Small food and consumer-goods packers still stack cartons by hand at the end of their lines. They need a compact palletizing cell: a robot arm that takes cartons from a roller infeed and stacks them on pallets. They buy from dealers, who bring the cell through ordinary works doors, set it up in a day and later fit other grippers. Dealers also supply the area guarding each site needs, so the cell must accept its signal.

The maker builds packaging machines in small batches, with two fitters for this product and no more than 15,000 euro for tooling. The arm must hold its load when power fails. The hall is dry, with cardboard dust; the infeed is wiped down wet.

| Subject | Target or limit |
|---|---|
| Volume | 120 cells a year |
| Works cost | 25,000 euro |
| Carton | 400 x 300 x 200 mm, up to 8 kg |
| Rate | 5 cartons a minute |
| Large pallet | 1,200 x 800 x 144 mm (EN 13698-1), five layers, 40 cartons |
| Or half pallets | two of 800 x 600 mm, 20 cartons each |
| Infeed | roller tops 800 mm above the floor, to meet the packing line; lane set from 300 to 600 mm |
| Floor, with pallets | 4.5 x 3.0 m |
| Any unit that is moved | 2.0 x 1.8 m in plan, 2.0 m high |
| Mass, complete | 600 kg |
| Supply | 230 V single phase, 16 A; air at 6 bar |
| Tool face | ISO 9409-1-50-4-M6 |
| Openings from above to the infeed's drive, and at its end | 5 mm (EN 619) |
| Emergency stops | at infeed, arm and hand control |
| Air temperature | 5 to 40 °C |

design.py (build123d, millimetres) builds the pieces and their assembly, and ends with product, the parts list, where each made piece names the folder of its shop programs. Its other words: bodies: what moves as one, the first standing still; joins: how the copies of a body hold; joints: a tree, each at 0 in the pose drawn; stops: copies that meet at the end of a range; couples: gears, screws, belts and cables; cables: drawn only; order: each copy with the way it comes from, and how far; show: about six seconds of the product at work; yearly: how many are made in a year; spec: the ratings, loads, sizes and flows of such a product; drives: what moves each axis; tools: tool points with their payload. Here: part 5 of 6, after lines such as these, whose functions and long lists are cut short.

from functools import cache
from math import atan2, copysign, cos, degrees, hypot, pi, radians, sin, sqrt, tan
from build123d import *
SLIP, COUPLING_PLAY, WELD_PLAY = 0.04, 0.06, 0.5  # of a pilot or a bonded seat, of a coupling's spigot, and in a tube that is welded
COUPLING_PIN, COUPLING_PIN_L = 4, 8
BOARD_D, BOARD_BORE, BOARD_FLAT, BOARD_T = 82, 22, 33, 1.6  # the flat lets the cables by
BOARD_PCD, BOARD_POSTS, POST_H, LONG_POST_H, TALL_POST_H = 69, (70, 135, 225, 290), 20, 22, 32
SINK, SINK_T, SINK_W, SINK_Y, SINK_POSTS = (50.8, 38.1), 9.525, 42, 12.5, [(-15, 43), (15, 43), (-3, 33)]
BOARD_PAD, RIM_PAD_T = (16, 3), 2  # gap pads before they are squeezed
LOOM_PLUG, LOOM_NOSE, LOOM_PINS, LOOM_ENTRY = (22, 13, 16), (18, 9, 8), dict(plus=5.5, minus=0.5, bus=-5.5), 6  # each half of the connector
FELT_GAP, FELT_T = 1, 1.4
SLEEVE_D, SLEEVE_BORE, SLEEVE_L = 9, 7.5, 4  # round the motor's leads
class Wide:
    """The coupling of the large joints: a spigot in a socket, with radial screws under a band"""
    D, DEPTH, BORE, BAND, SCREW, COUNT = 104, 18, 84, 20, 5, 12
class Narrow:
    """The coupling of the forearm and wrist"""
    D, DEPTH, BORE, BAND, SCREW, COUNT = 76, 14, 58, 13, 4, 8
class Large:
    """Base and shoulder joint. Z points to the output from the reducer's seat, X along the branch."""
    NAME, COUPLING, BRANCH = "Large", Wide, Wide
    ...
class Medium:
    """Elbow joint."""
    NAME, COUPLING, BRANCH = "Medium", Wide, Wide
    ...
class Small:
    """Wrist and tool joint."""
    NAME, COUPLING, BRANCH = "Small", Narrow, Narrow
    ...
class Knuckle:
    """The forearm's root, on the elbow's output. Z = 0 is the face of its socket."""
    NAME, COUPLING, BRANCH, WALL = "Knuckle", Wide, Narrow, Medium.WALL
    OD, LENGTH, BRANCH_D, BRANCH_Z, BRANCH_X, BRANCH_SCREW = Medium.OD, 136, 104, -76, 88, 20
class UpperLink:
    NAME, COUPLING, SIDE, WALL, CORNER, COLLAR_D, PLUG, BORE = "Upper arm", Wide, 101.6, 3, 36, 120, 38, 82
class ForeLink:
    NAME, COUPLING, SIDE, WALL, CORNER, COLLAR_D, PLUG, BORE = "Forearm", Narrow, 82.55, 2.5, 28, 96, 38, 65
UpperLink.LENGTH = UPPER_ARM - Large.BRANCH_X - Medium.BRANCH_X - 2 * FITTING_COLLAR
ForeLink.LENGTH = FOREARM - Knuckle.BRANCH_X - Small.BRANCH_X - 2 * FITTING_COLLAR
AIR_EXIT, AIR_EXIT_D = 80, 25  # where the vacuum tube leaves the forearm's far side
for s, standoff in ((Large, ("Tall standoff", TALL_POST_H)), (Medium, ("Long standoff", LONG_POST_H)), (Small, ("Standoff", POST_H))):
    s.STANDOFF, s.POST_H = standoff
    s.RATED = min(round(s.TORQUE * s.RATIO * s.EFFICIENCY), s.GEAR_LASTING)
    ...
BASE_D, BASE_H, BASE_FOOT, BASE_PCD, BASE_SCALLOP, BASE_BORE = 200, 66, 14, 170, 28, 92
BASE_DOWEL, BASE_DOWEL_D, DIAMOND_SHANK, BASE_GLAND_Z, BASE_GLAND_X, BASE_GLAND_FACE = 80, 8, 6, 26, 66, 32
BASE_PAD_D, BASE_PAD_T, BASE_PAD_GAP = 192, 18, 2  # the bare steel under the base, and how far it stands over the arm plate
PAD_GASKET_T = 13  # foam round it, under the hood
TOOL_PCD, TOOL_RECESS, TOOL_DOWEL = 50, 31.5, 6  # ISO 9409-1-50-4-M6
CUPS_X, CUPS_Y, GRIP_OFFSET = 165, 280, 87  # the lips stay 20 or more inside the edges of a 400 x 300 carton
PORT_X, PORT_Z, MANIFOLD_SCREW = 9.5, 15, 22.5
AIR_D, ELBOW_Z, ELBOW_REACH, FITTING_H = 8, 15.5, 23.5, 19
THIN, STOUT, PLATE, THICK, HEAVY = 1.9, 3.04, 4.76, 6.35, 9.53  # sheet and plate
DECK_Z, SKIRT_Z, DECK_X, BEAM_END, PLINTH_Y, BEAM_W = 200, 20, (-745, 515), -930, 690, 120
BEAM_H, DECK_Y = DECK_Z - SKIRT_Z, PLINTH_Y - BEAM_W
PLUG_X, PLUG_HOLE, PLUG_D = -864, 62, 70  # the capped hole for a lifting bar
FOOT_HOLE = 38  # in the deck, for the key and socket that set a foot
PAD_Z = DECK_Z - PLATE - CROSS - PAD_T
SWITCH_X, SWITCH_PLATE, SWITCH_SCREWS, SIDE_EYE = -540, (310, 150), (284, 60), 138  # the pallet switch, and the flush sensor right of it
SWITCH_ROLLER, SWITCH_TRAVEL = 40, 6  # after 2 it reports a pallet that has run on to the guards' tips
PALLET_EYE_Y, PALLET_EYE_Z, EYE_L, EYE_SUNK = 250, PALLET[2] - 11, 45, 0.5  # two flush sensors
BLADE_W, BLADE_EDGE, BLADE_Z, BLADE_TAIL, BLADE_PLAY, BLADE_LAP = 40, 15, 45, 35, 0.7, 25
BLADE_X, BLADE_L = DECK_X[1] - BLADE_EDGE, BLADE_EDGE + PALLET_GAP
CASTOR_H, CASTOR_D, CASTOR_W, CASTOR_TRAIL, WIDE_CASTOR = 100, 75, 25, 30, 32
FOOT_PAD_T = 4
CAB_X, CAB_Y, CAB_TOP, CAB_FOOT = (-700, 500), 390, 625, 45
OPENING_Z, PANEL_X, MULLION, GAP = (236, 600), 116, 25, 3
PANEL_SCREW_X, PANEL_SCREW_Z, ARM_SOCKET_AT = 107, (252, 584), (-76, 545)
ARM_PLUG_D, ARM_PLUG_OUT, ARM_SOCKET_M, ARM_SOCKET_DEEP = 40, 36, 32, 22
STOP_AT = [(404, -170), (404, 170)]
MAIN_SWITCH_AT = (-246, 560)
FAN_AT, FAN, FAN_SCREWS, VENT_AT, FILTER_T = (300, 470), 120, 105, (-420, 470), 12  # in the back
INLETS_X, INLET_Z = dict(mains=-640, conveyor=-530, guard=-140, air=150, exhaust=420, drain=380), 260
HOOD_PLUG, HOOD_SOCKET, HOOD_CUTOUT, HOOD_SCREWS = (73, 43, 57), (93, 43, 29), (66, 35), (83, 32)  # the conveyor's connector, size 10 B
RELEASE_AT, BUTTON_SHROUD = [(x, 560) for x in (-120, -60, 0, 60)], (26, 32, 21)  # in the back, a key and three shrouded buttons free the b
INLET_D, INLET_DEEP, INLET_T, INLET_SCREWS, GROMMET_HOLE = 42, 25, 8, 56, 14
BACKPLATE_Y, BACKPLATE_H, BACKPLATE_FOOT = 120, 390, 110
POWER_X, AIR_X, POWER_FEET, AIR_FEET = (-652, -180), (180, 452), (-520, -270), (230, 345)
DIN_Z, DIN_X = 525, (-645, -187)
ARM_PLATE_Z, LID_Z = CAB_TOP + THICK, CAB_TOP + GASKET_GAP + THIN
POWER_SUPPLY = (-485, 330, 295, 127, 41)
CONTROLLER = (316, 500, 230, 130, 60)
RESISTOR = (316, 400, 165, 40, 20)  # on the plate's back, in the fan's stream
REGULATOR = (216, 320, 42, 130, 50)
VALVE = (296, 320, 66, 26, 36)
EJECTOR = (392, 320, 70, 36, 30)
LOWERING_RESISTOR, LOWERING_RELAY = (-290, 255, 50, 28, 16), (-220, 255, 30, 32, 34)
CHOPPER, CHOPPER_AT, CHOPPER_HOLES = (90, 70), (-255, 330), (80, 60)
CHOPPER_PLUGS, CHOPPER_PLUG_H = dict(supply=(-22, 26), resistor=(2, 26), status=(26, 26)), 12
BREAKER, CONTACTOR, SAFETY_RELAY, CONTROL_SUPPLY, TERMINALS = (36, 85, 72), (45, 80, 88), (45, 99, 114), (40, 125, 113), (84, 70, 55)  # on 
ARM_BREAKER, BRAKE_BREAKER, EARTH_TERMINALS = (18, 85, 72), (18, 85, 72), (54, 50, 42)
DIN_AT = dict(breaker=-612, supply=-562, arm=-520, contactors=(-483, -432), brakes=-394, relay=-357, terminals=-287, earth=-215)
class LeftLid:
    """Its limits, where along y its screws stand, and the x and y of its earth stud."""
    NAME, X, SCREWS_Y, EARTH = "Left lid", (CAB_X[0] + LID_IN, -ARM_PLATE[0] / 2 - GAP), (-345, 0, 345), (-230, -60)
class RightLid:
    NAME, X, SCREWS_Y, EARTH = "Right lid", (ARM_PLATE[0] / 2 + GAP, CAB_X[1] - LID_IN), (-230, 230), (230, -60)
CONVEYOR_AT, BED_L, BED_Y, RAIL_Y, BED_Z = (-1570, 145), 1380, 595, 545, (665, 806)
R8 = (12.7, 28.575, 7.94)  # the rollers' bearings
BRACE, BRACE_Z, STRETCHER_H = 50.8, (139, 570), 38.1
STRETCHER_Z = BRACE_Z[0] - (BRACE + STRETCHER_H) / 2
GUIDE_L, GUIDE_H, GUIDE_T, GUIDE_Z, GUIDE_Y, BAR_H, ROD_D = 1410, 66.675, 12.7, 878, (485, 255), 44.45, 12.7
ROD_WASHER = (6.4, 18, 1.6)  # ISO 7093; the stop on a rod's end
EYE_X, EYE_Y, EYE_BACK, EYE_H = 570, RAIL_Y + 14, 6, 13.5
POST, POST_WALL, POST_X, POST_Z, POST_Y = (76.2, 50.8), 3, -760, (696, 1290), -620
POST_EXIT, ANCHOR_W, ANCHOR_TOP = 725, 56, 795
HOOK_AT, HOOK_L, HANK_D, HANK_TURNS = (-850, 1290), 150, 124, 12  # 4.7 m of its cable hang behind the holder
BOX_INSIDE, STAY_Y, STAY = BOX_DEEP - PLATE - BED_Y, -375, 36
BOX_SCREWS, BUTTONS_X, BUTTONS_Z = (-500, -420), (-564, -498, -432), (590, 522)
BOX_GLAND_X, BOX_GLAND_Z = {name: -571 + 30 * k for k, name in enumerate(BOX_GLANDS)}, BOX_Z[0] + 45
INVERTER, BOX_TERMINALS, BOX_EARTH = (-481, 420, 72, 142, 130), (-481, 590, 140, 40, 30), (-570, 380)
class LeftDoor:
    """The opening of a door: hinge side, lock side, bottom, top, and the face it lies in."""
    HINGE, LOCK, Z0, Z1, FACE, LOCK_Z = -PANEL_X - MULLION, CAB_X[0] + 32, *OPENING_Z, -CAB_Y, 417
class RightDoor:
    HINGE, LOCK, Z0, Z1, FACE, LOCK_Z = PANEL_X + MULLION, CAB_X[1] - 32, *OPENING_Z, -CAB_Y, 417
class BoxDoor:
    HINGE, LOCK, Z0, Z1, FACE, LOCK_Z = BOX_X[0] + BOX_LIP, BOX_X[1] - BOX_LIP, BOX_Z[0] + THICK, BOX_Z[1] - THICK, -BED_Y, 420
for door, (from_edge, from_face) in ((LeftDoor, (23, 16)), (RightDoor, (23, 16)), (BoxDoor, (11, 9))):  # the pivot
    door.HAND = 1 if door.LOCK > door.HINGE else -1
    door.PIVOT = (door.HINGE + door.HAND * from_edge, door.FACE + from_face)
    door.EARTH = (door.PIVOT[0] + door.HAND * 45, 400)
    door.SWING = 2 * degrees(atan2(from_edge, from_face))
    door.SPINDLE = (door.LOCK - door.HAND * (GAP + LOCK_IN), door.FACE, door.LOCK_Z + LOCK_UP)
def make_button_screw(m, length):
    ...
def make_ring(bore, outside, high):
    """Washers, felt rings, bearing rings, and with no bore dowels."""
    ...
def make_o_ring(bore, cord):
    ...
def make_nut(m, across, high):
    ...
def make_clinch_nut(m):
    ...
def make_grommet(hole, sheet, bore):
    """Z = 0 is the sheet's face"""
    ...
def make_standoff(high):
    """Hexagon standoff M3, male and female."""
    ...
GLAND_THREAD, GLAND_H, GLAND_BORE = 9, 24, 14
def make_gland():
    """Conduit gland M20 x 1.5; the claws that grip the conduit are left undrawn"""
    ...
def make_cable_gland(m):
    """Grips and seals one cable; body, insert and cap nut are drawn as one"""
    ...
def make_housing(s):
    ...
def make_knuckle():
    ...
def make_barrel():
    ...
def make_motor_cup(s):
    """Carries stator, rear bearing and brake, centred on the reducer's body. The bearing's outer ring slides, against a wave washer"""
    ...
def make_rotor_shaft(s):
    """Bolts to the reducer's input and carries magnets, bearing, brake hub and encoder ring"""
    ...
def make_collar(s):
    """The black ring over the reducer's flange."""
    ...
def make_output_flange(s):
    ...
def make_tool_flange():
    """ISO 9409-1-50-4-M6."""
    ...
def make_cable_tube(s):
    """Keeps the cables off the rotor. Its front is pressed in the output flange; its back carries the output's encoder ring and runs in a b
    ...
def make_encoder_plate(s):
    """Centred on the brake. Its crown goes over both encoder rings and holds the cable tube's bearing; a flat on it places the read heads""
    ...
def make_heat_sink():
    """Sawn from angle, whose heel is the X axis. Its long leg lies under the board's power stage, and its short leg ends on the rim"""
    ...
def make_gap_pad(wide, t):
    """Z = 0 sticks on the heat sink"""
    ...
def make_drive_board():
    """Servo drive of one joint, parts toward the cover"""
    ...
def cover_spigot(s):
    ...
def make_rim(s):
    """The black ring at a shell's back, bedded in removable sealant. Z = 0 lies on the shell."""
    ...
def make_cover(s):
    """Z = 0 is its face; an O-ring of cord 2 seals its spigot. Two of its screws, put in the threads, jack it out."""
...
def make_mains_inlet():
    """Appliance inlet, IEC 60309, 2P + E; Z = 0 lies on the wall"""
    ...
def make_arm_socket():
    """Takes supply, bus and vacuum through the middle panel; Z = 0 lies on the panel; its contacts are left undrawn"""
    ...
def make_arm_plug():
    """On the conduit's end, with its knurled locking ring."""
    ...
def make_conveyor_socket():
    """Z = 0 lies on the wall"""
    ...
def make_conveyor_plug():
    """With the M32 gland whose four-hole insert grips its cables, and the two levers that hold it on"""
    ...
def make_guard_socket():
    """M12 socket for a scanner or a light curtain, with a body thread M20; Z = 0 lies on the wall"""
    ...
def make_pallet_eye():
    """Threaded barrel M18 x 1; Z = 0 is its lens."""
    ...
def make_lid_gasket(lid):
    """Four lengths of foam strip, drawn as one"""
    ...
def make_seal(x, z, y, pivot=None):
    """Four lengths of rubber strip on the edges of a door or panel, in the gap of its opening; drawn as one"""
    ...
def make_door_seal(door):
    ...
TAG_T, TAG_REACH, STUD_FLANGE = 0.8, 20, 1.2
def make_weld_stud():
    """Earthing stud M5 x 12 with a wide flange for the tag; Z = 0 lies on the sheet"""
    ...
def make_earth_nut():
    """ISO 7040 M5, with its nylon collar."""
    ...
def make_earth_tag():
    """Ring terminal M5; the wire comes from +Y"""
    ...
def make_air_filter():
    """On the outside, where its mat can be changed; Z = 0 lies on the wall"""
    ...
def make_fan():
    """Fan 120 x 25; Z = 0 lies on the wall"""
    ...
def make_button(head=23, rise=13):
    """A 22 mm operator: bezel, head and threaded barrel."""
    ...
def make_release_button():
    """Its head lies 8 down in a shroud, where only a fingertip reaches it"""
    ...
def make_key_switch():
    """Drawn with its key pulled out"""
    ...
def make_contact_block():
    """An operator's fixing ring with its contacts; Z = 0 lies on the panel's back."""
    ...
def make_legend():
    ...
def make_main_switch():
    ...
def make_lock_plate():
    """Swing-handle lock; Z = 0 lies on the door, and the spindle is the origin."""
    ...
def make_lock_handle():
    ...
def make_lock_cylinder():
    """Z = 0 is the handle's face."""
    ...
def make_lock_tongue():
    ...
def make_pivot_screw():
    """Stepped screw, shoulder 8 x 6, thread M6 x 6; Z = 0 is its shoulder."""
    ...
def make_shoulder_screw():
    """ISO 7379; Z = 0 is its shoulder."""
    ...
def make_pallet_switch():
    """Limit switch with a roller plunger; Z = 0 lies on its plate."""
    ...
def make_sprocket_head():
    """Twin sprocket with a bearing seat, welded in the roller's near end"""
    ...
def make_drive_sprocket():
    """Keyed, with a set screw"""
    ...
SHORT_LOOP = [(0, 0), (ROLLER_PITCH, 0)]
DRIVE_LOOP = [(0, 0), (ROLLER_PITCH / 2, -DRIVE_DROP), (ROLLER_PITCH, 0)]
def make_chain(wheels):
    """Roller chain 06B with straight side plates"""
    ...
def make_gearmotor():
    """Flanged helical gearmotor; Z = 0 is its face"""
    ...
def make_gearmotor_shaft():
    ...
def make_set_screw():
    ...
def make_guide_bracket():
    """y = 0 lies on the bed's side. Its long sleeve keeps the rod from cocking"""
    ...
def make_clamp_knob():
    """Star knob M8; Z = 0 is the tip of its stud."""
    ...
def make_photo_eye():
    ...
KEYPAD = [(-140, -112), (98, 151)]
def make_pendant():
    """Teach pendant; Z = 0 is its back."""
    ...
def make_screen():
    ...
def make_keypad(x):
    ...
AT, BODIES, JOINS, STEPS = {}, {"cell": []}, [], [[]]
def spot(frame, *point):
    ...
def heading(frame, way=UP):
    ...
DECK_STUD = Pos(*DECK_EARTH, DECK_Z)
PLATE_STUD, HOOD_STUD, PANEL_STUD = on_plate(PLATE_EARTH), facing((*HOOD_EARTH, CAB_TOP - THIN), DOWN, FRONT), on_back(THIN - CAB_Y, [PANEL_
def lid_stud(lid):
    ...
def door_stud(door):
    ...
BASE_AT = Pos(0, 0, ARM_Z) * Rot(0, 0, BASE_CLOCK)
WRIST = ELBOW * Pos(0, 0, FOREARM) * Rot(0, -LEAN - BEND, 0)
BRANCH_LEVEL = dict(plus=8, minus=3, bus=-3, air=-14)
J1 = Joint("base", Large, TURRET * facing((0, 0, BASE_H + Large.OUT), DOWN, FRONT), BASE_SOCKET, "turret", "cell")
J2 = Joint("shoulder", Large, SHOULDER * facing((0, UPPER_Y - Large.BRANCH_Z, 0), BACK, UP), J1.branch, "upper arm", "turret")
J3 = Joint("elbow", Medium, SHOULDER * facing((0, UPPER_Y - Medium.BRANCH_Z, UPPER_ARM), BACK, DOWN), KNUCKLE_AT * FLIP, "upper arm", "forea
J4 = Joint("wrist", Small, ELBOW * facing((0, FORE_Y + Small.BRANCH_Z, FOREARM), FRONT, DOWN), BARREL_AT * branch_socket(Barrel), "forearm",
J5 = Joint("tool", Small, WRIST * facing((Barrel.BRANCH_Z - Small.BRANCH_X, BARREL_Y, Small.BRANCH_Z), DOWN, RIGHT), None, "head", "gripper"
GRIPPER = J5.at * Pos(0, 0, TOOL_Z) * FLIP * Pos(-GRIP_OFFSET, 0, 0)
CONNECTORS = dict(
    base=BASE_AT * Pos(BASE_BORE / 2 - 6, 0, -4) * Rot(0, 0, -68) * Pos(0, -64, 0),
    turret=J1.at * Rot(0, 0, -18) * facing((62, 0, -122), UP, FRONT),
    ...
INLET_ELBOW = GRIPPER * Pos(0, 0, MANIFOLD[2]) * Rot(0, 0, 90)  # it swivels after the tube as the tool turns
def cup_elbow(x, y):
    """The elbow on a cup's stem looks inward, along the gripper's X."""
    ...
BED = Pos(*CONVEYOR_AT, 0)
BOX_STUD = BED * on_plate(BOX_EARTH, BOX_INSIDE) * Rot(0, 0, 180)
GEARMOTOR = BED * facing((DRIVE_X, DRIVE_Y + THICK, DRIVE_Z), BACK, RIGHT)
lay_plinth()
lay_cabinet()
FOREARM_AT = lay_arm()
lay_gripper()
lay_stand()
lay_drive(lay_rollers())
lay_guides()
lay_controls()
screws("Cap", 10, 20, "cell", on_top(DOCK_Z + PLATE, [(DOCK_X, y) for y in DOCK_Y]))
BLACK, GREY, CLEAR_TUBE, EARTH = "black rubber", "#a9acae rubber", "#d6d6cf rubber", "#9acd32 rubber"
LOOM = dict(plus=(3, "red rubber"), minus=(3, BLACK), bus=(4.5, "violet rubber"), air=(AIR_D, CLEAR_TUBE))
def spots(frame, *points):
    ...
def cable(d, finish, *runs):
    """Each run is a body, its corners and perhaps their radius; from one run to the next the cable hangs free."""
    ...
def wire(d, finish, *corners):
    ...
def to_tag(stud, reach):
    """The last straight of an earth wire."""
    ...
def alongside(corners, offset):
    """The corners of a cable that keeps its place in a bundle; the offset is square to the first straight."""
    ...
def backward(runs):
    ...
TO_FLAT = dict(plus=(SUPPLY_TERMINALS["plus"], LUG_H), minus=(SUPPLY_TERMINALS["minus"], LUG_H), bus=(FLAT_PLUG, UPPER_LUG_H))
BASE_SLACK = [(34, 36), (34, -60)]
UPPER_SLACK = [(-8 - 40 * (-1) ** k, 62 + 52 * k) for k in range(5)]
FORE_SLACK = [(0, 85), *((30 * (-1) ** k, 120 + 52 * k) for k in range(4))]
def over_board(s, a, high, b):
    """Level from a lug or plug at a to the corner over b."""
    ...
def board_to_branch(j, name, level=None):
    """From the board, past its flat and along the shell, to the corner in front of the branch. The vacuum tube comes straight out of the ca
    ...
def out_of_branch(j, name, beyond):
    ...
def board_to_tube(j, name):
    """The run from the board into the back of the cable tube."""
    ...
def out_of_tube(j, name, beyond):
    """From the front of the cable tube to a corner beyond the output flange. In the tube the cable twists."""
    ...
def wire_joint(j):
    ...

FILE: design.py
PANEL_MOUTH, BASE_MOUTH = Vector(ARM_SOCKET_AT[0], -CAB_Y - ARM_PLUG_OUT, ARM_SOCKET_AT[1]), BASE_AT * base_gland() * Pos(0, 0, GLAND_H)
CONDUIT = [PANEL_MOUTH, PANEL_MOUTH + Vector(0, -62, 0), Vector(-204, -488, 545), Vector(-210, -380, 665), *spots(BASE_MOUTH, (0, 0, 70), (0, 0, 0))]
CONDUIT_D, CONDUIT_R = 18, 130
IN_CONDUIT = dict(plus=(-4.6, 1.2), minus=(-2.1, 3.3), bus=(2.3, 3.9), air=(0, -2.3))  # across and up, in the base's gland


def through_conduit(name):
    """The run in the conduit, and the straight from its end to a corner in the base."""
    side, up = IN_CONDUIT[name]
    conduit = alongside(CONDUIT[::-1], heading(BASE_AT, (0, side, up)))[::-1]
    return ("cell", conduit, CONDUIT_R), [conduit[-1], *spots(BASE_AT, (BASE_BORE / 2 - 6, side, BASE_GLAND_Z + up))]


def wire_loom(name):
    """One conductor from the arm's plug to the tool's board, in lengths that end on a board or in a connector."""
    def beside(connector, *corners):
        return spots(CONNECTORS[connector], *((LOOM_PINS[name], *corner) for corner in corners))

    def socket(connector, straight=10):
        return beside(connector, (0, -back - straight), (0, LOOM_ENTRY - back))

    def plug(connector, straight=10):
        return beside(connector, (0, back - LOOM_ENTRY), (0, back + straight))

    def tail(j):
        return out_of_branch(j, name, 0)

    back = LOOM_PLUG[2]
    conduit, inlet = through_conduit(name)
    lug = over_board(Large, *TO_FLAT[name], spot(J1.at.inverse(), *socket("turret")[0])[:2])
    knuckle = out_of_tube(J3, name, 16 - Knuckle.BRANCH_Z - LOOM_PINS[name])
    for runs in (
        [conduit, ("cell", inlet + beside("base", *BASE_SLACK) + socket("base", 45))],
        [("cell", plug("base") + out_of_tube(J1, name, 12)[::-1]), *backward([board_to_tube(J1, name)])],
        [("turret", spots(J1.at, *lug) + socket("turret")[1:])],
        [("turret", plug("turret", 40 - 1.5 * LOOM_PINS[name]) + out_of_tube(J2, name, 12)[::-1]), *backward([board_to_tube(J2, name)])],
        [("upper arm", tail(J2) + socket("shoulder"))],
        [("upper arm", plug("shoulder") + beside("shoulder", *UPPER_SLACK) + socket("elbow"))],
        [("upper arm", plug("elbow") + tail(J3)[::-1])],
        [board_to_tube(J3, name), ("forearm", knuckle + socket("knuckle", 4))],
        [("forearm", plug("knuckle") + beside("knuckle", *FORE_SLACK) + socket("wrist"))],
        [("forearm", plug("wrist") + tail(J4)[::-1])],
        [board_to_tube(J4, name), ("head", out_of_tube(J4, name, 14) + socket("barrel", 24 - LOOM_PINS[name]))],
        [("head", plug("barrel", 8) + board_to_branch(J5, name)[::-1])],
    ):
        cable(*LOOM[name], *runs)


def wire_arm():
    """From the arm's plug, supply and bus go from joint to joint, and the vacuum tube runs through to the gripper."""
    cable(CONDUIT_D, BLACK, ("cell", CONDUIT, CONDUIT_R))
    for j in (J1, J2, J3, J4, J5):
        wire_joint(j)
    for name in LOOM_PINS:
        wire_loom(name)
    conduit, inlet = through_conduit("air")
    base, shoulder = out_of_tube(J1, "air", BASE_H - BASE_GLAND_Z - IN_CONDUIT["air"][1]), out_of_tube(J2, "air", 12)
    knuckle = out_of_tube(J3, "air", BRANCH_LEVEL["air"] / 2 - Knuckle.BRANCH_Z)
    hole, wall, out = ForeLink.LENGTH - AIR_EXIT, (ForeLink.SIDE - ForeLink.WALL) / 2, 36  # it passes the wall at 45 degrees
    forearm = spots(FOREARM_AT, (0, 0, hole - wall), *((x, wall + out, hole + z) for x, z in ((0, out), (0, 85), (40, 115))))
    cable(*LOOM["air"], conduit, ("cell", inlet + base[::-1]), *backward([board_to_tube(J1, "air")]),
          ("turret", board_to_branch(J1, "air", spot(J1.at.inverse(), *shoulder[1])[2]) + shoulder[::-1]), *backward([board_to_tube(J2, "air")]),
          ("upper arm", out_of_branch(J2, "air", 70) + out_of_branch(J3, "air", 70)[::-1]), board_to_tube(J3, "air"), ("forearm", knuckle + forearm),
          ("head", spots(WRIST, *WRIST_LOOP)), ("gripper", spots(INLET_ELBOW, (ELBOW_REACH + 30, 0, ELBOW_Z + 55), (ELBOW_REACH + 30, 0, ELBOW_Z), (ELBOW_REACH - 15, 0, ELBOW_Z))))
    for (x, y), port in zip(CUP_PLACES, manifold_ports()):
        elbow = spots(cup_elbow(x, y), (ELBOW_REACH - 15, 0, ELBOW_Z), (CUPS_X / 2 - PORT_X, 0, ELBOW_Z))
        cable(AIR_D, CLEAR_TUBE, ("gripper", elbow + spots(GRIPPER * port, (0, 0, 50), (0, 0, FITTING_H - 15)), 40))


WRIST_LOOP = [(-108, -112, 139), (-112, -115, 139)]  # the top of the vacuum tube's loop over the wrist


# ---------------------------------------------------------------- in the cabinet
TRUNK_Y = -130  # cables cross in front of the column


def terminal(x, z, size, dx, depth, level):
    """A terminal on the top or bottom of a unit, and the corner over or under it."""
    return [(x + dx, BACKPLATE_Y - depth, at) for at in (z + (size if level > z else -size) / 2, level)]


def din(x, size, dx, depth, level):
    return terminal(x, DIN_Z, size[1], dx, depth, level)


def unit_terminal(unit, dx, depth, level):
    return terminal(*unit[:2], unit[3], dx, depth, level)


def controller_port(k, depth=40):
    x, z = CONTROLLER[0] - CONTROLLER[2] / 2, CONTROLLER[1] - 54 + 14 * k
    return [(x, BACKPLATE_Y - depth, z), (x - 35, BACKPLATE_Y - depth, z)]


def chopper(name, y):
    x, z = (a + b for a, b in zip(CHOPPER_AT, CHOPPER_PLUGS[name]))
    return [(x, BACKPLATE_Y - POST_H - BOARD_T - CHOPPER_PLUG_H, z), (x, y, z)]


def jumper(d, finish, a, b):
    wire(d, finish, *a, *b[::-1])


def across(d, finish, a, b, y=TRUNK_Y):
    wire(d, finish, *a, *((p[0], y, p[2]) for p in (a[-1], b[-1])), *b[::-1])


def over_plate(d, finish, corners, end):
    """From behind the backplates to a terminal on top of a unit."""
    x, y, z = corners[-1]
    wire(d, finish, *corners, (end[1][0], y, z), (end[1][0], y, end[1][2]), *end[::-1])


def to_socket(d, finish, corners, y, end):
    """On to a cross run at y, and square into the back of a socket."""
    wire(d, finish, *corners, (corners[-1][0], y, corners[-1][2]), (end[0], y, end[2]), end)

def wire_cabinet():
    sizes = dict(breaker=BREAKER, supply=CONTROL_SUPPLY, arm=ARM_BREAKER, brakes=BRAKE_BREAKER, relay=SAFETY_RELAY, terminals=TERMINALS, earth=EARTH_TERMINALS)
    breaker, supply, arm_breaker, brakes, relay, terminals, earth = (lambda *at, x=DIN_AT[name], size=size: din(x, size, *at) for name, size in sizes.items())
    first, second = (lambda *at, x=x: din(x, CONTACTOR, *at) for x in DIN_AT["contactors"])
    power = lambda *at: unit_terminal(POWER_SUPPLY, *at)
    left_end, right_end, over = POWER_X[0] - 16, POWER_X[1] + 20, DECK_Z + BACKPLATE_H + 18
    # The mains goes straight to the main switch, and its earth to the earth terminals
    x, y = INLETS_X["mains"], CAB_Y - INLET_DEEP
    contacts = [(CAB_X[1] - THIN - 45, MAIN_SWITCH_AT[0] + dy, MAIN_SWITCH_AT[1] + 7) for dy in (7, -7)]
    rise = (contacts[0][0] - 50, contacts[0][1])
    wire(7, BLACK, *((*at, INLET_Z) for at in ((x - 6, y), (x - 6, 310), (left_end - 12, 230), (left_end - 12, rise[1]), rise)), (*rise, contacts[0][2]), contacts[0])
    wire(7, BLACK, contacts[1], (DIN_AT["breaker"], *contacts[1][1:]), (DIN_AT["breaker"], -180, over), *breaker(0, 30, over)[::-1])
    wire(7, BLACK, breaker(-10, 20, 0)[0], power(DIN_AT["breaker"] - 10 - POWER_SUPPLY[0], 20, over)[0])
    jumper(5, BLACK, breaker(10, 40, 435), supply(-10, 40, 435))
    lug, z = earth(24, 25, 460), INLET_Z - 12
    wire(3.5, EARTH, (x + 8, y, z), (x + 8, 290, z), (right_end, 290, z), (right_end, lug[1][1], z), (right_end, *lug[1][1:]), *lug[::-1])
    plate, hood, deck = (to_tag(stud, 30) for stud in (PLATE_STUD, HOOD_STUD, DECK_STUD))
    wire(3.5, EARTH, earth(plate[1].X - DIN_AT["earth"], BACKPLATE_Y - plate[1].Y, 0)[0], plate[1])
    lug = earth(24, 10, hood[1].Z)
    wire(3.5, EARTH, *lug, (lug[1][0], hood[1].Y, hood[1].Z), hood[1])
    wire(3.5, EARTH, *earth(12, 25, 400), (deck[0].X - 12, deck[0].Y + 40, 260), *deck)
    for k, (body, stud) in enumerate((("left door", door_stud(LeftDoor)), ("cell", PANEL_STUD), ("right door", door_stud(RightDoor)))):
        start, tag, y = earth(6 * k - 12, 12, 470 + 8 * k), to_tag(stud, 30), -180 + 10 * k
        x, z = tag[0].X * 0.8, start[1][2]
        across_cabinet = [(start[1][0], y, z), (x, y, z)] if k else []
        x = x if k else start[1][0]
        cable(3.5, EARTH, ("cell", [*start, *across_cabinet, (x, -280, z), (x, -280, 380)]), (body, tag))  # a loop lets it open
    for k, lid in enumerate((LeftLid, RightLid)):  # loops let the lids be laid aside
        tag, lug = to_tag(lid_stud(lid), 60), earth(6 * k - 12, 20, 585)
        x, y = tag[0].X - 60, tag[0].Y
        wire(3.5, EARTH, *tag[::-1], (tag[0].X, y, 500), (x, y, 500), (x, y, lug[1][2]), (lug[1][0], y, lug[1][2]), *lug[::-1])
    # 48 V through its breaker and both contactors, and the brake chopper
    for name, d, unit in (("arm", 4, arm_breaker), ("brakes", 2.5, brakes)):
        wire(d, "red rubber", power(DIN_AT[name] - POWER_SUPPLY[0], 20, over)[0], unit(0, 20, 0)[0])
    jumper(4, "red rubber", arm_breaker(0, 20, 595), first(-12, 20, 595))
    jumper(4, "red rubber", first(-15, 20, 455), first(15, 20, 455))
    jumper(4, "red rubber", first(12, 30, 595), second(-12, 30, 595))
    for finish, start, pin in (("red rubber", second(14, 50, 425), 2.54), (BLACK, power(130, 30, 412), -2.54)):
        plug = spots(Pos(pin, 0, 0), *chopper("supply", 40))
        wire(3, finish, *start, (plug[0].X, 40, start[1][2]), *plug[::-1])
    x, y, z = RESISTOR[0] - RESISTOR[2] / 2, BACKPLATE_Y + PLATE + 13, RESISTOR[1]
    across(6, BLACK, [(x, y, z), (150, y, z)], chopper("resistor", 0))
    # The safety controller: its supplies, the contactors' coils, stop buttons, guard socket and the resistor's thermal switch
    jumper(2.5, "red rubber", brakes(0, 12, 590), relay(-18, 12, 590))
    jumper(4, GREY, terminals(-30, 20, 592), relay(18, 20, 592))
    jumper(7, GREY, terminals(-15, 30, 445), relay(15, 30, 445))
    for k, contactor in enumerate((first, second)):
        jumper(3, "blue rubber", relay(-18, 45 + 12 * k, 605 - 10 * k), contactor(12 * k, 45 + 12 * k, 605 - 10 * k))
    (x0, y0), (x1, y1), under, top = *STOP_AT, LID_Z - THIN - 45, relay(4, 70, over)
    wire(5, "yellow rubber", (x0, y0, under), (x0, y0, 480), (x0 - 60, y0, 480), (x0 - 60, y0, 552), (top[1][0], y0, 552), (top[1][0], y0, over), *top[::-1])
    over_plate(5, "yellow rubber", [(x1, y1, under), (x1, y1, 480), (x1, y1 + 60, 480), (x1, y1 + 60, 540)], relay(4, 40, over))
    over_plate(5, "yellow rubber", [(INLETS_X["guard"], at, level) for at, level in ((CAB_Y - GLAND_THREAD, INLET_Z), (180, INLET_Z), (180, 520))], relay(-4, 40, over))
    over_plate(3, BLACK, [(x, y, z + 12), (165, y, z + 12), (165, y + 25, z + 12)], relay(-11, 30, over))
    # The release key takes its 48 V ahead of the contactors, and feeds the buttons
    buttons = [(x, CAB_Y - THIN - 45, z) for x, z in RELEASE_AT]
    over_plate(2.5, "red rubber", [buttons[0], (buttons[0][0], 300, buttons[0][2])], brakes(0, 30, over))
    for (a, y, z), (b, _, _) in zip(buttons, buttons[1:]):
        wire(4, GREY, (a + 15, y + 15, z), (b - 15, y + 15, z))
    # Through both contactors' mirror contacts it also pulls in the lowering relay, which lays its resistor across the arm's dead supply
    x, y, z = buttons[0]
    over_plate(2.5, "orange rubber", [(x, y, z + 12), (x, 312, z + 12)], first(0, 10, over))
    jumper(2.5, "orange rubber", first(0, 55, 465), second(-6, 55, 465))
    x, z, w, _, d = LOWERING_RELAY
    across(2.5, "orange rubber", second(0, 55, z + 8), [(x - 8, BACKPLATE_Y - d, z + 8)], 40)
    across(3, "red rubber", second(6, 48, z - 8), [(x + 8, BACKPLATE_Y - d, z - 8)], 40)
    wire(5, GREY, *((at, BACKPLATE_Y - 12, z) for at in (x - w / 2, LOWERING_RESISTOR[0] + LOWERING_RESISTOR[2] / 2)))
    jumper(3, BLACK, unit_terminal(LOWERING_RESISTOR, -20, 10, 412), power(140, 10, 412))
    # 24 V and signals
    jumper(5, GREY, supply(10, 60, 415), terminals(-6, 20, 415))
    across(5, GREY, controller_port(0), terminals(6, 20, 440))
    across(5, GREY, controller_port(1), chopper("status", 0), TRUNK_Y - 10)
    across(5, GREY, controller_port(2), relay(0, 60, 448), TRUNK_Y - 20)
    wire(4, GREY, unit_terminal(VALVE, 0, 30, over)[0], unit_terminal(CONTROLLER, VALVE[0] - CONTROLLER[0], 30, 0)[0])
    wire(4, GREY, unit_terminal(EJECTOR, 5, 25, over)[0], unit_terminal(CONTROLLER, EJECTOR[0] + 5 - CONTROLLER[0], 25, 0)[0])
    fan = (FAN_AT[0] - FAN / 2, CAB_Y - 14, FAN_AT[1])
    over_plate(3, BLACK, [fan, (215, *fan[1:]), (215, BACKPLATE_Y + 20, fan[2])], terminals(10, 20, over))
    floor = DECK_Z + 20
    to_port = lambda x, y, port, level=floor: [(x, y, level), (x, port[0][1], level), (x, *port[0][1:]), port[0]]
    for side, port in ((-1, controller_port(3)), (1, controller_port(4))):
        x, y, z, face = DECK_CABLE[0], side * -DECK_CABLE[1], SKIRT_Z + BEAM_H / 2, side * (PLINTH_Y + 32)
        wire(4, BLACK, (SWITCH_X + 20, face, z), (x, face, z), (x, y, z), (x, y, floor), *to_port(113, y, port))
    for k, (eye, (x, y)) in enumerate(zip(pallet_eyes(), EYE_CABLES)):  # under the cross tube
        back, corner = spots(eye, (0, 0, -EYE_L - EYE_SUNK), (0, 0, -63))
        low = [(corner.X, corner.Y, PAD_Z), (x, corner.Y, PAD_Z), (x, y, PAD_Z)][:2 + k]
        wire(4, BLACK, back, corner, *low, (x, y, floor), *to_port(122 + 6 * k, y, controller_port(7 + k)))
    for k, (eye, (x, y)) in enumerate(zip(side_eyes(), EYE_CABLES[2:])):
        back, = spots(eye, (0, 0, THICK - EYE_L - EYE_SUNK))
        wire(4, BLACK, back, (x, y, back.Z), (x, y, floor + 8), *to_port(134, y, controller_port(7, 24 - 12 * k), floor + 8))
    # Air; the ejector's exhaust and the filter's drain leave the cabinet
    y, z, x = BACKPLATE_Y - 20, VALVE[1], INLETS_X["air"]
    sides = [unit[0] + side * unit[2] / 2 for unit in (REGULATOR, VALVE, EJECTOR) for side in (-1, 1)]
    wire(AIR_D, "blue rubber", (x, CAB_Y + GLAND_H, INLET_Z), (x, 280, INLET_Z), (x, 210, z), (x, y, z), (sides[0], y, z))
    for (a, b), at in ((sides[1:3], y), (sides[3:5], y - 3), (sides[3:5], y + 8)):  # the last one blows the carton off
        wire(AIR_D, "blue rubber", (a, at, z), (b, at, z))
    x, bowl = AIR_X[1] + 18, (REGULATOR[0], BACKPLATE_Y - REGULATOR[4] / 2)
    outlet = lambda name: [(INLETS_X[name], at, INLET_Z) for at in (320, CAB_Y + GLAND_H)]
    wire(AIR_D, "blue rubber", (sides[5], y, z), (x, y, z), (x, 230, z), *outlet("exhaust"))
    wire(4, "blue rubber", (*bowl, REGULATOR[1] - 0.6 * REGULATOR[3]), (*bowl, floor), (x, bowl[1], floor), (x, 230, floor), *outlet("drain"))
    # To the arm's socket: 48 V, CAN, the two stop lines, the three release lines, and the vacuum
    pin = lambda dx, dz: (ARM_SOCKET_AT[0] + dx, ARM_SOCKET_DEEP - CAB_Y, ARM_SOCKET_AT[1] + dz)
    to_socket(*LOOM["plus"], second(-12, 30, 440), -200, pin(-10, 2))
    to_socket(*LOOM["minus"], power(110, 20, 430), -206, pin(-10, -3))
    to_socket(3, LOOM["bus"][1], controller_port(5), -200, pin(10, 2))
    to_socket(4, "yellow rubber", relay(-10, 70, 458), -212, pin(-4, 9))
    to_socket(4, GREY, [buttons[-1], (buttons[-1][0], 300, buttons[-1][2]), (140, 300, buttons[-1][2] + 12)], -212, pin(4, 9))
    to_socket(*LOOM["air"], unit_terminal(EJECTOR, 15, 18, 255), -215, pin(0, -7))
    # To the conveyor's socket: mains, multicore, earth, and the pendant's data
    pin = lambda dx: (INLETS_X["conveyor"] + dx, CAB_Y - 10, INLET_Z)
    round_plate = lambda start, x: [*start, (x, *start[1][1:])]
    to_socket(7, GREY, [*breaker(0, 30, 420), (DIN_AT["breaker"], 30, 420), (left_end, 30, 420)], 250, pin(-22))
    to_socket(7, GREY, round_plate(terminals(24, 32, 430), right_end + 12), 250, pin(-6))
    to_socket(3.5, EARTH, round_plate(earth(6, 18, 450), right_end + 4), 262, pin(8))
    to_socket(4.5, "blue rubber", controller_port(6), 272, pin(22))


# ---------------------------------------------------------------- on the conveyor
def hank(y, d):
    """The corners of the turns in which the pendant's cable hangs on its hook."""
    x, z, half = HOOK_AT[0], HOOK_AT[1] + (ROD_D + d - HANK_D) / 2, HANK_D / 2
    turn = [(-half, half), (-half, -half), (half, -half), (half, half)]
    corners = [(x + u, y + k * (d + 0.5) / 4, z + v) for k, (u, v) in enumerate(turn * HANK_TURNS)]
    return [(x, y, z + half), *corners[:-1], (x + half, corners[-1][1], z)]


def wire_conveyor():
    """From the conveyor's plug, mains, a control multicore, an earth wire and the pendant's data come along the back of the stand's stretcher to the button box."""
    inside, z, low, beside = BOX_INSIDE, BOX_GLAND_Z, STRETCHER_Z - 6, BRACE / 2 + 12
    inverter, front = INVERTER[1] - INVERTER[3] / 2, inside - BOX_TERMINALS[4]
    to_inverter = lambda x, depth=70, level=z: [(x, inside - depth, level), (x, inside - depth, inverter)]

    def to_terminals(name, dx):
        x, y = BOX_TERMINALS[0] + dx, inside - 90
        return [(BOX_GLAND_X[name], y, z), (x, y, BOX_TERMINALS[1]), (x, front, BOX_TERMINALS[1])]

    mouth = CAB_Y + HOOD_SOCKET[2] + HOOD_PLUG[2] + GLAND_H
    bundle = [*((INLETS_X["conveyor"], y, INLET_Z) for y in (mouth, mouth + 40)), *((-880, mouth + 40, at) for at in (INLET_Z, low)), *((x, CONVEYOR_AT[1] + beside, low) for x in (-880, CONVEYOR_AT[0]))]
    for name, d, finish, offset, end in (
        ("mains", 7, GREY, (4.5, 0, 4.5), to_inverter(BOX_GLAND_X["mains"])),
        ("control", 7, GREY, (-4.5, 0, -4.5), to_terminals("control", -48)),
        ("earth", 3.5, EARTH, (-4.5, 0, 4.5), to_inverter(BOX_GLAND_X["earth"], 100)),
        ("data", 4.5, "blue rubber", (4.5, 0, -4.5), to_terminals("data", -62)),
    ):
        *between, last = alongside(bundle, offset)
        wire(d, finish, *between, *((CONVEYOR_AT[0] + BOX_GLAND_X[name], last.Y, at) for at in (last.Z, z)), *spots(BED, *end))
    motor, x = spots(GEARMOTOR, (-40, 78, 180), (-150, 78, 180)), BOX_GLAND_X["motor"]
    wire(7, BLACK, *motor, *spots(BED, (-300, -240, 430), (x, -240, z), *to_inverter(x)))
    post, under, x = POST_Y + POST[1] / 2, BED_Z[0] - 20, BOX_GLAND_X["pendant"]
    turns, top = hank(POST_Y + POST[1] + 10, 6), POST_Z[1] + 40
    down_post = [turns[-1], (*turns[-1][:2], top), (POST_X, post, top), *((*at, POST_EXIT) for at in ((POST_X, post), (POST_X, -480), (x, -480), (x, -260))), (x, -260, z)]
    cable(6, GREY, ("pendant", spots(BED, *((POST_X + 25, POST_Y - PLATE + dy, 1385) for dy in (0, 15)))), ("cell", spots(BED, *turns), HANK_D / 2), ("cell", spots(BED, *down_post, *to_terminals("pendant", 48))))
    eye, x = (EYE_X, EYE_Y + EYE_BACK, BED_Z[1] + STOUT + 6), BOX_GLAND_X["eye"]
    under_bed = [(*at, under) for at in ((EYE_X, BED_Y + 10), (EYE_X - 90, BED_Y + 10), (EYE_X - 90, -260), (x, -260))]
    wire(4, BLACK, *spots(BED, eye, (EYE_X, BED_Y + 10, eye[2]), *under_bed, (x, -260, z), *to_terminals("eye", 62)))
    wire(5, GREY, *spots(BED, *((INVERTER[0], inside - 18, at) for at in (inverter + INVERTER[3], BOX_TERMINALS[1] - BOX_TERMINALS[3] / 2))))
    wire(3.5, EARTH, *to_tag(BOX_STUD, 40)[::-1], *spots(BED, *to_inverter(INVERTER[0] - 25, 20, BOX_EARTH[1] - TAG_REACH - 40)))
    cable(3.5, EARTH, ("cell", spots(BED, *to_inverter(INVERTER[0] - 30, 120, inverter - 10)[::-1])), ("box door", to_tag(BED * door_stud(BoxDoor), 20)))
    # A loop beside the hinge feeds the buttons on the door.
    side, y, contacts = BOX_TERMINALS[0] - BOX_TERMINALS[2] / 2, inside - 15, THIN + 30 - BED_Y
    cable(6, GREY, ("cell", spots(BED, (side, y, BOX_TERMINALS[1]), (-595, y, BOX_TERMINALS[1]), (-595, -490, BOX_TERMINALS[1]), (-595, -490, 470))),
          ("box door", spots(BED, (BUTTONS_X[0], contacts, 470), (BUTTONS_X[0], contacts, BUTTONS_Z[1] - 19))))
    links = [[(a + 15, contacts, at), (b - 15, contacts, at)] for at in BUTTONS_Z for a, b in zip(BUTTONS_X, BUTTONS_X[1:])]
    for link in links + [[(BUTTONS_X[0], contacts, BUTTONS_Z[1] + 19), (BUTTONS_X[0], contacts, BUTTONS_Z[0] - 19)]]:
        cable(5, GREY, ("box door", spots(BED, *link)))


wire_cabinet()
wire_arm()
wire_conveyor()


# ================================================================ the product
def copies(name, piece):
    return [place * piece for place in AT[name]]


if __name__ == "__main__":
    assembly = Compound(children=[
        *copies("Large housing", make_housing(Large)),  # Large housing
        *copies("Large motor cup", make_motor_cup(Large)),  # Large motor cup
        *copies("Large rotor shaft", make_rotor_shaft(Large)),  # Large rotor shaft
        *copies("Large collar", make_collar(Large)),  # Large collar
        *copies("Large output flange", make_output_flange(Large)),  # Large output flange
        *copies("Large cable tube", make_cable_tube(Large)),  # Large cable tube
        *copies("Large encoder plate", make_encoder_plate(Large)),  # Large encoder plate
        *copies("Large rim", make_rim(Large)),  # Large rim
        *copies("Large cover", make_cover(Large)),  # Large cover
        *copies("Medium housing", make_housing(Medium)),  # Medium housing
        *copies("Medium motor cup", make_motor_cup(Medium)),  # Medium motor cup
        *copies("Medium rotor shaft", make_rotor_shaft(Medium)),  # Medium rotor shaft
        *copies("Medium collar", make_collar(Medium)),  # Medium collar
        *copies("Medium output flange", make_output_flange(Medium)),  # Medium output flange
        *copies("Medium cable tube", make_cable_tube(Medium)),  # Medium cable tube
        *copies("Medium encoder plate", make_encoder_plate(Medium)),  # Medium encoder plate
        *copies("Medium rim", make_rim(Medium)),  # Medium rim
        *copies("Medium cover", make_cover(Medium)),  # Medium cover
        *copies("Small housing", make_housing(Small)),  # Small housing
        *copies("Small motor cup", make_motor_cup(Small)),  # Small motor cup
        *copies("Small rotor shaft", make_rotor_shaft(Small)),  # Small rotor shaft
        *copies("Small collar", make_collar(Small)),  # Small collar
        *copies("Small output flange", make_output_flange(Small)),  # Small output flange
        *copies("Small cable tube", make_cable_tube(Small)),  # Small cable tube
        *copies("Small encoder plate", make_encoder_plate(Small)),  # Small encoder plate
        *copies("Small rim", make_rim(Small)),  # Small rim
        *copies("Small cover", make_cover(Small)),  # Small cover
        *copies("Knuckle", make_knuckle()),  # Knuckle
        *copies("Barrel", make_barrel()),  # Barrel
        *copies("Tool flange", make_tool_flange()),  # Tool flange
        *copies("Base", make_base()),  # Base
        *copies("Upper arm", make_link(UpperLink)),  # Upper arm
        *copies("Upper arm fitting", make_fitting(UpperLink)),  # Upper arm fitting
        *copies("Forearm", make_link(ForeLink)),  # Forearm
        *copies("Forearm fitting", make_fitting(ForeLink)),  # Forearm fitting
        *copies("Band 132", make_band(Large.BRANCH_D, Wide)),  # Band 132
        *copies("White band 120", make_band(Medium.BRANCH_D, Wide)),  # White band 120
        *copies("Band 104", make_band(Knuckle.BRANCH_D, Narrow)),  # Band 104
        *copies("White band 92", make_band(Small.BRANCH_D, Narrow)),  # White band 92
        *copies("Band 92", make_band(Small.BRANCH_D, Narrow)),  # Band 92
        *copies("Drive board", make_drive_board()),  # Drive board
        *copies("Heat sink", make_heat_sink()),  # Heat sink
        *copies("Chopper board", make_chopper_board()),  # Chopper board
        *copies("Gripper plate", make_gripper_plate()),  # Gripper plate
        *copies("Cup stem", make_cup_stem()),  # Cup stem
        *copies("Manifold", make_manifold()),  # Manifold
        *copies("Deck", make_deck()),  # Deck
        *copies("Beam", make_beam()),  # Beam
        *copies("Beam cap", make_beam_cap()),  # Beam cap
        *copies("Beam cheek", make_beam_cheek()),  # Beam cheek
        *copies("Pad", make_pad()),  # Pad
        *copies("Column cap", make_column_cap()),  # Column cap
        *copies("Base pad", make_base_pad()),  # Base pad
        *copies("Pallet stop", make_pallet_stop(BLADE_L)),  # Pallet stop
        *copies("Side stop", make_pallet_stop(BLADE_L + BLADE_LAP)),  # Side stop
        *copies("Stop lug", make_stop_lug()),  # Stop lug
        *copies("Dock lug", make_dock_lug()),  # Dock lug
        *copies("Switch plate", make_switch_plate(1)),  # Switch plate
        *copies("Far switch plate", make_switch_plate(-1)),  # Far switch plate
        *copies("Door rail", make_door_rail()),  # Door rail
        *copies("Switch guard", make_switch_guard()),  # Switch guard
        *copies("Cross tube", make_cross_tube()),  # Cross tube
        *copies("Column", make_column()),  # Column
        *copies("Arm plate", make_arm_plate()),  # Arm plate
        *copies("Hood", make_hood()),  # Hood
        *copies("Left lid", make_lid(LeftLid)),  # Left lid
        *copies("Right lid", make_lid(RightLid)),  # Right lid
        *copies("Cabinet front", make_cabinet_front()),  # Cabinet front
        *copies("Cabinet back", make_cabinet_back()),  # Cabinet back
        *copies("Stop strip", make_stop_strip()),  # Stop strip
        *copies("Box strip", make_stop_strip()),  # Box strip
        *copies("Middle panel", make_middle_panel()),  # Middle panel
        *copies("Left door", make_door(LeftDoor)),  # Left door
        *copies("Right door", make_door(RightDoor)),  # Right door
        *copies("Pocket", make_pocket()),  # Pocket
        *copies("Cheek", make_cheek()),  # Cheek
        *copies("Cheek bar", make_cheek_bar()),  # Cheek bar
        *copies("Power plate", make_power_plate()),  # Power plate
        *copies("Air plate", make_air_plate()),  # Air plate
        *copies("Axle rail", make_axle_rail()),  # Axle rail
        *copies("Side cover", make_side_cover(True)),  # Side cover
        *copies("Far side cover", make_side_cover(False)),  # Far side cover
        *copies("Finger guard", make_finger_guard()),  # Finger guard
        *copies("Cover cap", make_cover_cap()),  # Cover cap
        *copies("End stop", make_end_stop()),  # End stop
        *copies("Leg cap", make_leg_cap()),  # Leg cap
        *copies("Hanger", make_hanger()),  # Hanger
        *copies("Motor plate", make_motor_plate()),  # Motor plate
        *copies("Drive lip", make_drive_lip()),  # Drive lip
        *copies("Post plate", make_post_plate()),  # Post plate
        *copies("Anchor", make_anchor()),  # Anchor
        *copies("Anchor foot", make_anchor_foot()),  # Anchor foot
        *copies("Nip guard", make_nip_guard()),  # Nip guard
        *copies("Box stay", make_box_stay()),  # Box stay
        *copies("Box back", make_box_back()),  # Box back
        *copies("Box lid", make_box_lid()),  # Box lid
        *copies("Left box side", make_box_side(-1)),  # Left box side
        *copies("Right box side", make_box_side(1)),  # Right box side
        *copies("Box door", make_door(BoxDoor)),  # Box door
        *copies("Left chain guard", make_chain_guard(-1)),  # Left chain guard
        *copies("Right chain guard", make_chain_guard(1)),  # Right chain guard
        *copies("Drive guard", make_drive_guard()),  # Drive guard
        *copies("Holder", make_holder()),  # Holder
        *copies("Leg", make_leg()),  # Leg
        *copies("Brace", make_brace()),  # Brace
        *copies("Stretcher", make_stretcher()),  # Stretcher
        *copies("Roller", make_roller()),  # Roller
        *copies("Axle", make_axle()),  # Axle
        *copies("Tie rod", make_tie_rod()),  # Tie rod
        *copies("Spacer", make_spacer()),  # Spacer
        *copies("Dock bar", make_dock_bar()),  # Dock bar
        *copies("Cable hook", make_hook()),  # Cable hook
        *copies("Guide bar", make_guide_bar()),  # Guide bar
        *copies("Post", make_post()),  # Post
        *copies("Short guide rod", make_guide_rod(0)),  # Short guide rod
        *copies("Long guide rod", make_guide_rod(1)),  # Long guide rod
        *copies("Guide", make_guide()),  # Guide
        *copies("Roller cap", make_roller_cap()),  # Roller cap
        *copies("Large reducer case", make_reducer_case(Large)),  # Large reducer case
        *copies("Large reducer output", make_reducer_output(Large)),  # Large reducer output
        *copies("Large reducer input", make_reducer_input(Large)),  # Large reducer input
        *copies("Large stator", make_stator(Large)),  # Large stator
        *copies("Large windings", make_windings(Large)),  # Large windings
        *copies("Large rotor", make_rotor(Large)),  # Large rotor
        *copies("Large brake", make_brake(Large)),  # Large brake
        *copies("Large brake disc", make_brake_disc(Large)),  # Large brake disc
        *copies("Large brake hub", make_brake_hub(Large)),  # Large brake hub
        *copies("Large output dowel", make_diamond_pin(Large.OUT_PIN, Large.OUT_SHANK, Large.OUT_PIN_L)),  # Large output dowel
        *copies("Large felt ring", make_ring(Large.OUT_D + 0.4, Large.BODY_D - 1, FELT_T)),  # Large felt ring
        *copies("Large O-ring", make_o_ring(cover_spigot(Large) - 3.5, 2)),  # Large O-ring
        *copies("Medium reducer case", make_reducer_case(Medium)),  # Medium reducer case
        *copies("Medium reducer output", make_reducer_output(Medium)),  # Medium reducer output
        *copies("Medium reducer input", make_reducer_input(Medium)),  # Medium reducer input
        *copies("Medium stator", make_stator(Medium)),  # Medium stator
        *copies("Medium windings", make_windings(Medium)),  # Medium windings
        *copies("Medium rotor", make_rotor(Medium)),  # Medium rotor
        *copies("Medium brake", make_brake(Medium)),  # Medium brake
        *copies("Medium brake disc", make_brake_disc(Medium)),  # Medium brake disc
        *copies("Medium brake hub", make_brake_hub(Medium)),  # Medium brake hub
        *copies("Medium output dowel", make_diamond_pin(Medium.OUT_PIN, Medium.OUT_SHANK, Medium.OUT_PIN_L)),  # Medium output dowel
        *copies("Medium felt ring", make_ring(Medium.OUT_D + 0.4, Medium.BODY_D - 1, FELT_T)),  # Medium felt ring
        *copies("Medium O-ring", make_o_ring(cover_spigot(Medium) - 3.5, 2)),  # Medium O-ring
        *copies("Small reducer case", make_reducer_case(Small)),  # Small reducer case
        *copies("Small reducer output", make_reducer_output(Small)),  # Small reducer output
        *copies("Small reducer input", make_reducer_input(Small)),  # Small reducer input
        *copies("Small stator", make_stator(Small)),  # Small stator
        *copies("Small windings", make_windings(Small)),  # Small windings
        *copies("Small rotor", make_rotor(Small)),  # Small rotor
        *copies("Small brake", make_brake(Small)),  # Small brake
        *copies("Small brake disc", make_brake_disc(Small)),  # Small brake disc
        *copies("Small brake hub", make_brake_hub(Small)),  # Small brake hub
        *copies("Small output dowel", make_diamond_pin(Small.OUT_PIN, Small.OUT_SHANK, Small.OUT_PIN_L)),  # Small output dowel
        *copies("Small felt ring", make_ring(Small.OUT_D + 0.4, Small.BODY_D - 1, FELT_T)),  # Small felt ring
        *copies("Small O-ring", make_o_ring(cover_spigot(Small) - 3.5, 2)),  # Small O-ring
        *copies("Outer ring 6805", make_outer_ring(Large)),  # Outer ring 6805
        *copies("Inner ring 6805", make_inner_ring(Large)),  # Inner ring 6805
        *copies("Wave washer 6805", make_wave_washer(*Large.WAVE)),  # Wave washer 6805
        *copies("Outer ring 6804", make_ring(Large.TUBE_RACE + 0.5, Large.TUBE_BEARING_D, Large.TUBE_BEARING_W)),  # Outer ring 6804
        *copies("Inner ring 6804", make_ring(Large.TUBE_SEAT, Large.TUBE_RACE, Large.TUBE_BEARING_W)),  # Inner ring 6804
        *copies("Tube bush 20", make_tube_bush(Large)),  # Tube bush 20

        *copies("Motor encoder ring 25", make_encoder_ring(Large, 0)),  # Motor encoder ring 25
        *copies("Output encoder ring 21", make_encoder_ring(Large, 1)),  # Output encoder ring 21
        *copies("Outer ring 6803", make_outer_ring(Small)),  # Outer ring 6803
        *copies("Inner ring 6803", make_inner_ring(Small)),  # Inner ring 6803
        *copies("Wave washer 6803", make_wave_washer(*Small.WAVE)),  # Wave washer 6803
        *copies("Outer ring 6801", make_ring(Small.TUBE_RACE + 0.5, Small.TUBE_BEARING_D, Small.TUBE_BEARING_W)),  # Outer ring 6801
        *copies("Inner ring 6801", make_ring(Small.TUBE_SEAT, Small.TUBE_RACE, Small.TUBE_BEARING_W)),  # Inner ring 6801
        *copies("Tube bush 12", make_tube_bush(Small)),  # Tube bush 12
        *copies("Motor encoder ring 17", make_encoder_ring(Small, 0)),  # Motor encoder ring 17
        *copies("Output encoder ring 13", make_encoder_ring(Small, 1)),  # Output encoder ring 13
        *copies("Lead sleeve", make_ring(SLEEVE_BORE, SLEEVE_D - 0.1, SLEEVE_L)),  # Lead sleeve
        *copies("Read head", make_read_head(Large)),  # Read head
        *copies("Small read head", make_read_head(Small)),  # Small read head
        *copies("Standoff", make_standoff(POST_H)),  # Standoff
        *copies("Long standoff", make_standoff(LONG_POST_H)),  # Long standoff
        *copies("Tall standoff", make_standoff(TALL_POST_H)),  # Tall standoff
        *copies("Board gap pad", make_gap_pad(*BOARD_PAD)),  # Board gap pad
        *copies("Rim gap pad", make_gap_pad(SINK_T, RIM_PAD_T)),  # Rim gap pad
        *copies("Loom socket", make_loom_socket()),  # Loom socket
        *copies("Loom plug", make_loom_plug()),  # Loom plug
        *copies("Base dowel", make_ring(0, BASE_DOWEL_D, 16)),  # Base dowel
        *copies("Diamond pin", make_diamond_pin(BASE_DOWEL_D, DIAMOND_SHANK, 16)),  # Diamond pin
        *copies("Coupling dowel", make_ring(0, COUPLING_PIN, COUPLING_PIN_L)),  # Coupling dowel
        *copies("Tool dowel", make_ring(0, TOOL_DOWEL, 12)),  # Tool dowel
        *copies("Suction cup", make_suction_cup()),  # Suction cup
        *copies("Cup fitting", make_cup_fitting()),  # Cup fitting
        *copies("Push fitting", make_push_fitting()),  # Push fitting
        *copies("Push elbow", make_push_elbow()),  # Push elbow
        *copies("Tube union", make_tube_union()),  # Tube union
        *copies("Gland", make_gland()),  # Gland
        *copies("Gland nut", make_nut(20, 26, 5)),  # Gland nut
        *copies("Gland M12", make_cable_gland(12)),  # Gland M12
        *copies("Gland nut M12", make_nut(12, 17, 5)),  # Gland nut M12
        *copies("Gland M16", make_cable_gland(16)),  # Gland M16
        *copies("Gland nut M16", make_nut(16, 22, 5)),  # Gland nut M16
        *copies("Castor fork", make_castor_fork(CASTOR_W, True)),  # Castor fork
        *copies("Castor wheel", make_castor_wheel(CASTOR_W)),  # Castor wheel
        *copies("Plinth castor fork", make_castor_fork(WIDE_CASTOR, False)),  # Plinth castor fork
        *copies("Plinth castor wheel", make_castor_wheel(WIDE_CASTOR)),  # Plinth castor wheel
        *copies("Levelling foot", make_foot()),  # Levelling foot
        *copies("Foot pad", make_ring(0, 78, FOOT_PAD_T)),  # Foot pad
        *copies("Foot nut", make_nut(16, 24, 8)),  # Foot nut
        *copies("Hole plug", make_hole_plug(PLUG_HOLE, PLUG_D, 3)),  # Hole plug
        *copies("Deck plug", make_hole_plug(FOOT_HOLE, FOOT_HOLE + 5, 1.2)),  # Deck plug
        *copies("Post plug", make_post_plug()),  # Post plug
        *copies("Pallet switch", make_pallet_switch()),  # Pallet switch
        *copies("Switch roller", make_ring(8.1, SWITCH_ROLLER, 50)),  # Switch roller
        *copies("Pallet eye", make_pallet_eye()),  # Pallet eye
        *copies("Eye nut", make_nut(18, 24, 4)),  # Eye nut
        *copies("Shoulder screw", make_shoulder_screw()),  # Shoulder screw
        *copies("Power supply", make_unit(POWER_SUPPLY, 8)),  # Power supply
        *copies("Controller", make_unit(CONTROLLER, 9)),  # Controller
        *copies("Brake resistor", make_unit(RESISTOR, 3)),  # Brake resistor
        *copies("Lowering resistor", make_unit(LOWERING_RESISTOR, 3)),  # Lowering resistor
        *copies("Lowering relay", make_unit(LOWERING_RELAY)),  # Lowering relay
        *copies("Filter regulator", make_regulator()),  # Filter regulator
        *copies("Solenoid valve", make_unit(VALVE)),  # Solenoid valve
        *copies("Ejector", make_unit(EJECTOR, 3)),  # Ejector
        *copies("Inverter", make_unit(INVERTER, 8)),  # Inverter
        *copies("Box terminals", make_unit(BOX_TERMINALS)),  # Box terminals
        *copies("Weld stud", make_weld_stud()),  # Weld stud
        *copies("Earth nut", make_earth_nut()),  # Earth nut
        *copies("Clinch nut M4", make_clinch_nut(4)),  # Clinch nut M4
        *copies("Clinch nut M6", make_clinch_nut(6)),  # Clinch nut M6
        *copies("Earth tag", make_earth_tag()),  # Earth tag
        *copies("Mains inlet", make_mains_inlet()),  # Mains inlet
        *copies("Arm socket", make_arm_socket()),  # Arm socket
        *copies("Arm plug", make_arm_plug()),  # Arm plug
        *copies("Socket nut", make_nut(ARM_SOCKET_M, 36, 5)),  # Socket nut
        *copies("Conveyor socket", make_conveyor_socket()),  # Conveyor socket
        *copies("Conveyor plug", make_conveyor_plug()),  # Conveyor plug
        *copies("Guard socket", make_guard_socket()),  # Guard socket
        *copies("Grommet", make_grommet(GROMMET_HOLE, PLATE, 5)),  # Grommet
        *copies("Post grommet", make_grommet(GROMMET_HOLE, POST_WALL, 8)),  # Post grommet
        *copies("Tube grommet", make_grommet(AIR_EXIT_D, ForeLink.WALL, 20)),  # Tube grommet
        *copies("Left door seal", make_door_seal(LeftDoor)),  # Left door seal
        *copies("Right door seal", make_door_seal(RightDoor)),  # Right door seal
        *copies("Box door seal", make_door_seal(BoxDoor)),  # Box door seal
        *copies("Panel seal", make_seal((-PANEL_X, PANEL_X), OPENING_Z, -CAB_Y)),  # Panel seal
        *copies("Left lid gasket", make_lid_gasket(LeftLid)),  # Left lid gasket
        *copies("Right lid gasket", make_lid_gasket(RightLid)),  # Right lid gasket
        *copies("Pad gasket", make_ring(BASE_PAD_D + 6, BASE_PAD_D + 28, PAD_GASKET_T)),  # Pad gasket
        *copies("DIN rail", make_din_rail()),  # DIN rail
        *copies("Breaker", make_din_unit(BREAKER)),  # Breaker
        *copies("Arm breaker", make_din_unit(ARM_BREAKER)),  # Arm breaker
        *copies("Brake breaker", make_din_unit(BRAKE_BREAKER)),  # Brake breaker
        *copies("Earth terminals", make_din_unit(EARTH_TERMINALS)),  # Earth terminals
        *copies("Control supply", make_din_unit(CONTROL_SUPPLY)),  # Control supply
        *copies("Contactor", make_din_unit(CONTACTOR)),  # Contactor
        *copies("Safety relay", make_din_unit(SAFETY_RELAY)),  # Safety relay
        *copies("Terminal row", make_din_unit(TERMINALS)),  # Terminal row
        *copies("Fan", make_fan()),  # Fan
        *copies("Air filter", make_air_filter()),  # Air filter
        *copies("Green button", make_button()),  # Green button
        *copies("Yellow button", make_button()),  # Yellow button
        *copies("Blue button", make_button()),  # Blue button
        *copies("Red button", make_button()),  # Red button
        *copies("Release button", make_release_button()),  # Release button
        *copies("Release key switch", make_key_switch()),  # Release key switch
        *copies("Stop button", make_button(40, 39)),  # Stop button
        *copies("Low stop button", make_button(40, 28)),  # Low stop button
        *copies("Main switch", make_main_switch()),  # Main switch
        *copies("Contact block", make_contact_block()),  # Contact block
        *copies("Legend plate", make_legend()),  # Legend plate
        *copies("Lock plate", make_lock_plate()),  # Lock plate
        *copies("Lock handle", make_lock_handle()),  # Lock handle
        *copies("Lock cylinder", make_lock_cylinder()),  # Lock cylinder
        *copies("Lock tongue", make_lock_tongue()),  # Lock tongue
        *copies("Pivot screw", make_pivot_screw()),  # Pivot screw
        *copies("Pivot washer", make_ring(8.2, 16, GAP)),  # Pivot washer
        *copies("Outer ring R8", make_ring(20.5, *R8[1:])),  # Outer ring R8
        *copies("Inner ring R8", make_ring(R8[0] + SLIP / 2, 20, R8[2])),  # Inner ring R8
        *copies("Sprocket head", make_sprocket_head()),  # Sprocket head
        *copies("Drive sprocket", make_drive_sprocket()),  # Drive sprocket
        *copies("Set screw", make_set_screw()),  # Set screw
        *copies("Short chain", make_chain(SHORT_LOOP)),  # Short chain
        *copies("Drive chain", make_chain(DRIVE_LOOP)),  # Drive chain
        *copies("Gearmotor", make_gearmotor()),  # Gearmotor
        *copies("Gearmotor shaft", make_gearmotor_shaft()),  # Gearmotor shaft
        *copies("Guide bracket", make_guide_bracket()),  # Guide bracket
        *copies("Clamp knob", make_clamp_knob()),  # Clamp knob
        *copies("Rod washer", make_ring(*ROD_WASHER)),  # Rod washer
        *copies("Photo-eye", make_photo_eye()),  # Photo-eye
        *copies("Pendant", make_pendant()),  # Pendant
        *copies("Pendant screen", make_screen()),  # Pendant screen
        *copies("Left keypad", make_keypad(KEYPAD[0])),  # Left keypad
        *copies("Right keypad", make_keypad(KEYPAD[1])),  # Right keypad
        *copies("Pendant stop", make_button(36, 28)),  # Pendant stop
        *copies("Button screw M10x20", make_button_screw(10, 20)),  # Button screw M10x20
        *copies("Button screw M3x16", make_button_screw(3, 16)),  # Button screw M3x16
        *copies("Button screw M4x10", make_button_screw(4, 10)),  # Button screw M4x10
        *copies("Button screw M4x12", make_button_screw(4, 12)),  # Button screw M4x12
        *copies("Button screw M4x16", make_button_screw(4, 16)),  # Button screw M4x16
        *copies("Button screw M4x25", make_button_screw(4, 25)),  # Button screw M4x25
        *copies("Button screw M4x6", make_button_screw(4, 6)),  # Button screw M4x6
        *copies("Button screw M5x10", make_button_screw(5, 10)),  # Button screw M5x10
        *copies("Button screw M5x18", make_button_screw(5, 18)),  # Button screw M5x18
        *copies("Button screw M5x8", make_button_screw(5, 8)),  # Button screw M5x8
        *copies("Button screw M6x10", make_button_screw(6, 10)),  # Button screw M6x10
        *copies("Button screw M6x12", make_button_screw(6, 12)),  # Button screw M6x12
        *copies("Button screw M6x16", make_button_screw(6, 16)),  # Button screw M6x16
        *copies("Button screw M6x8", make_button_screw(6, 8)),  # Button screw M6x8
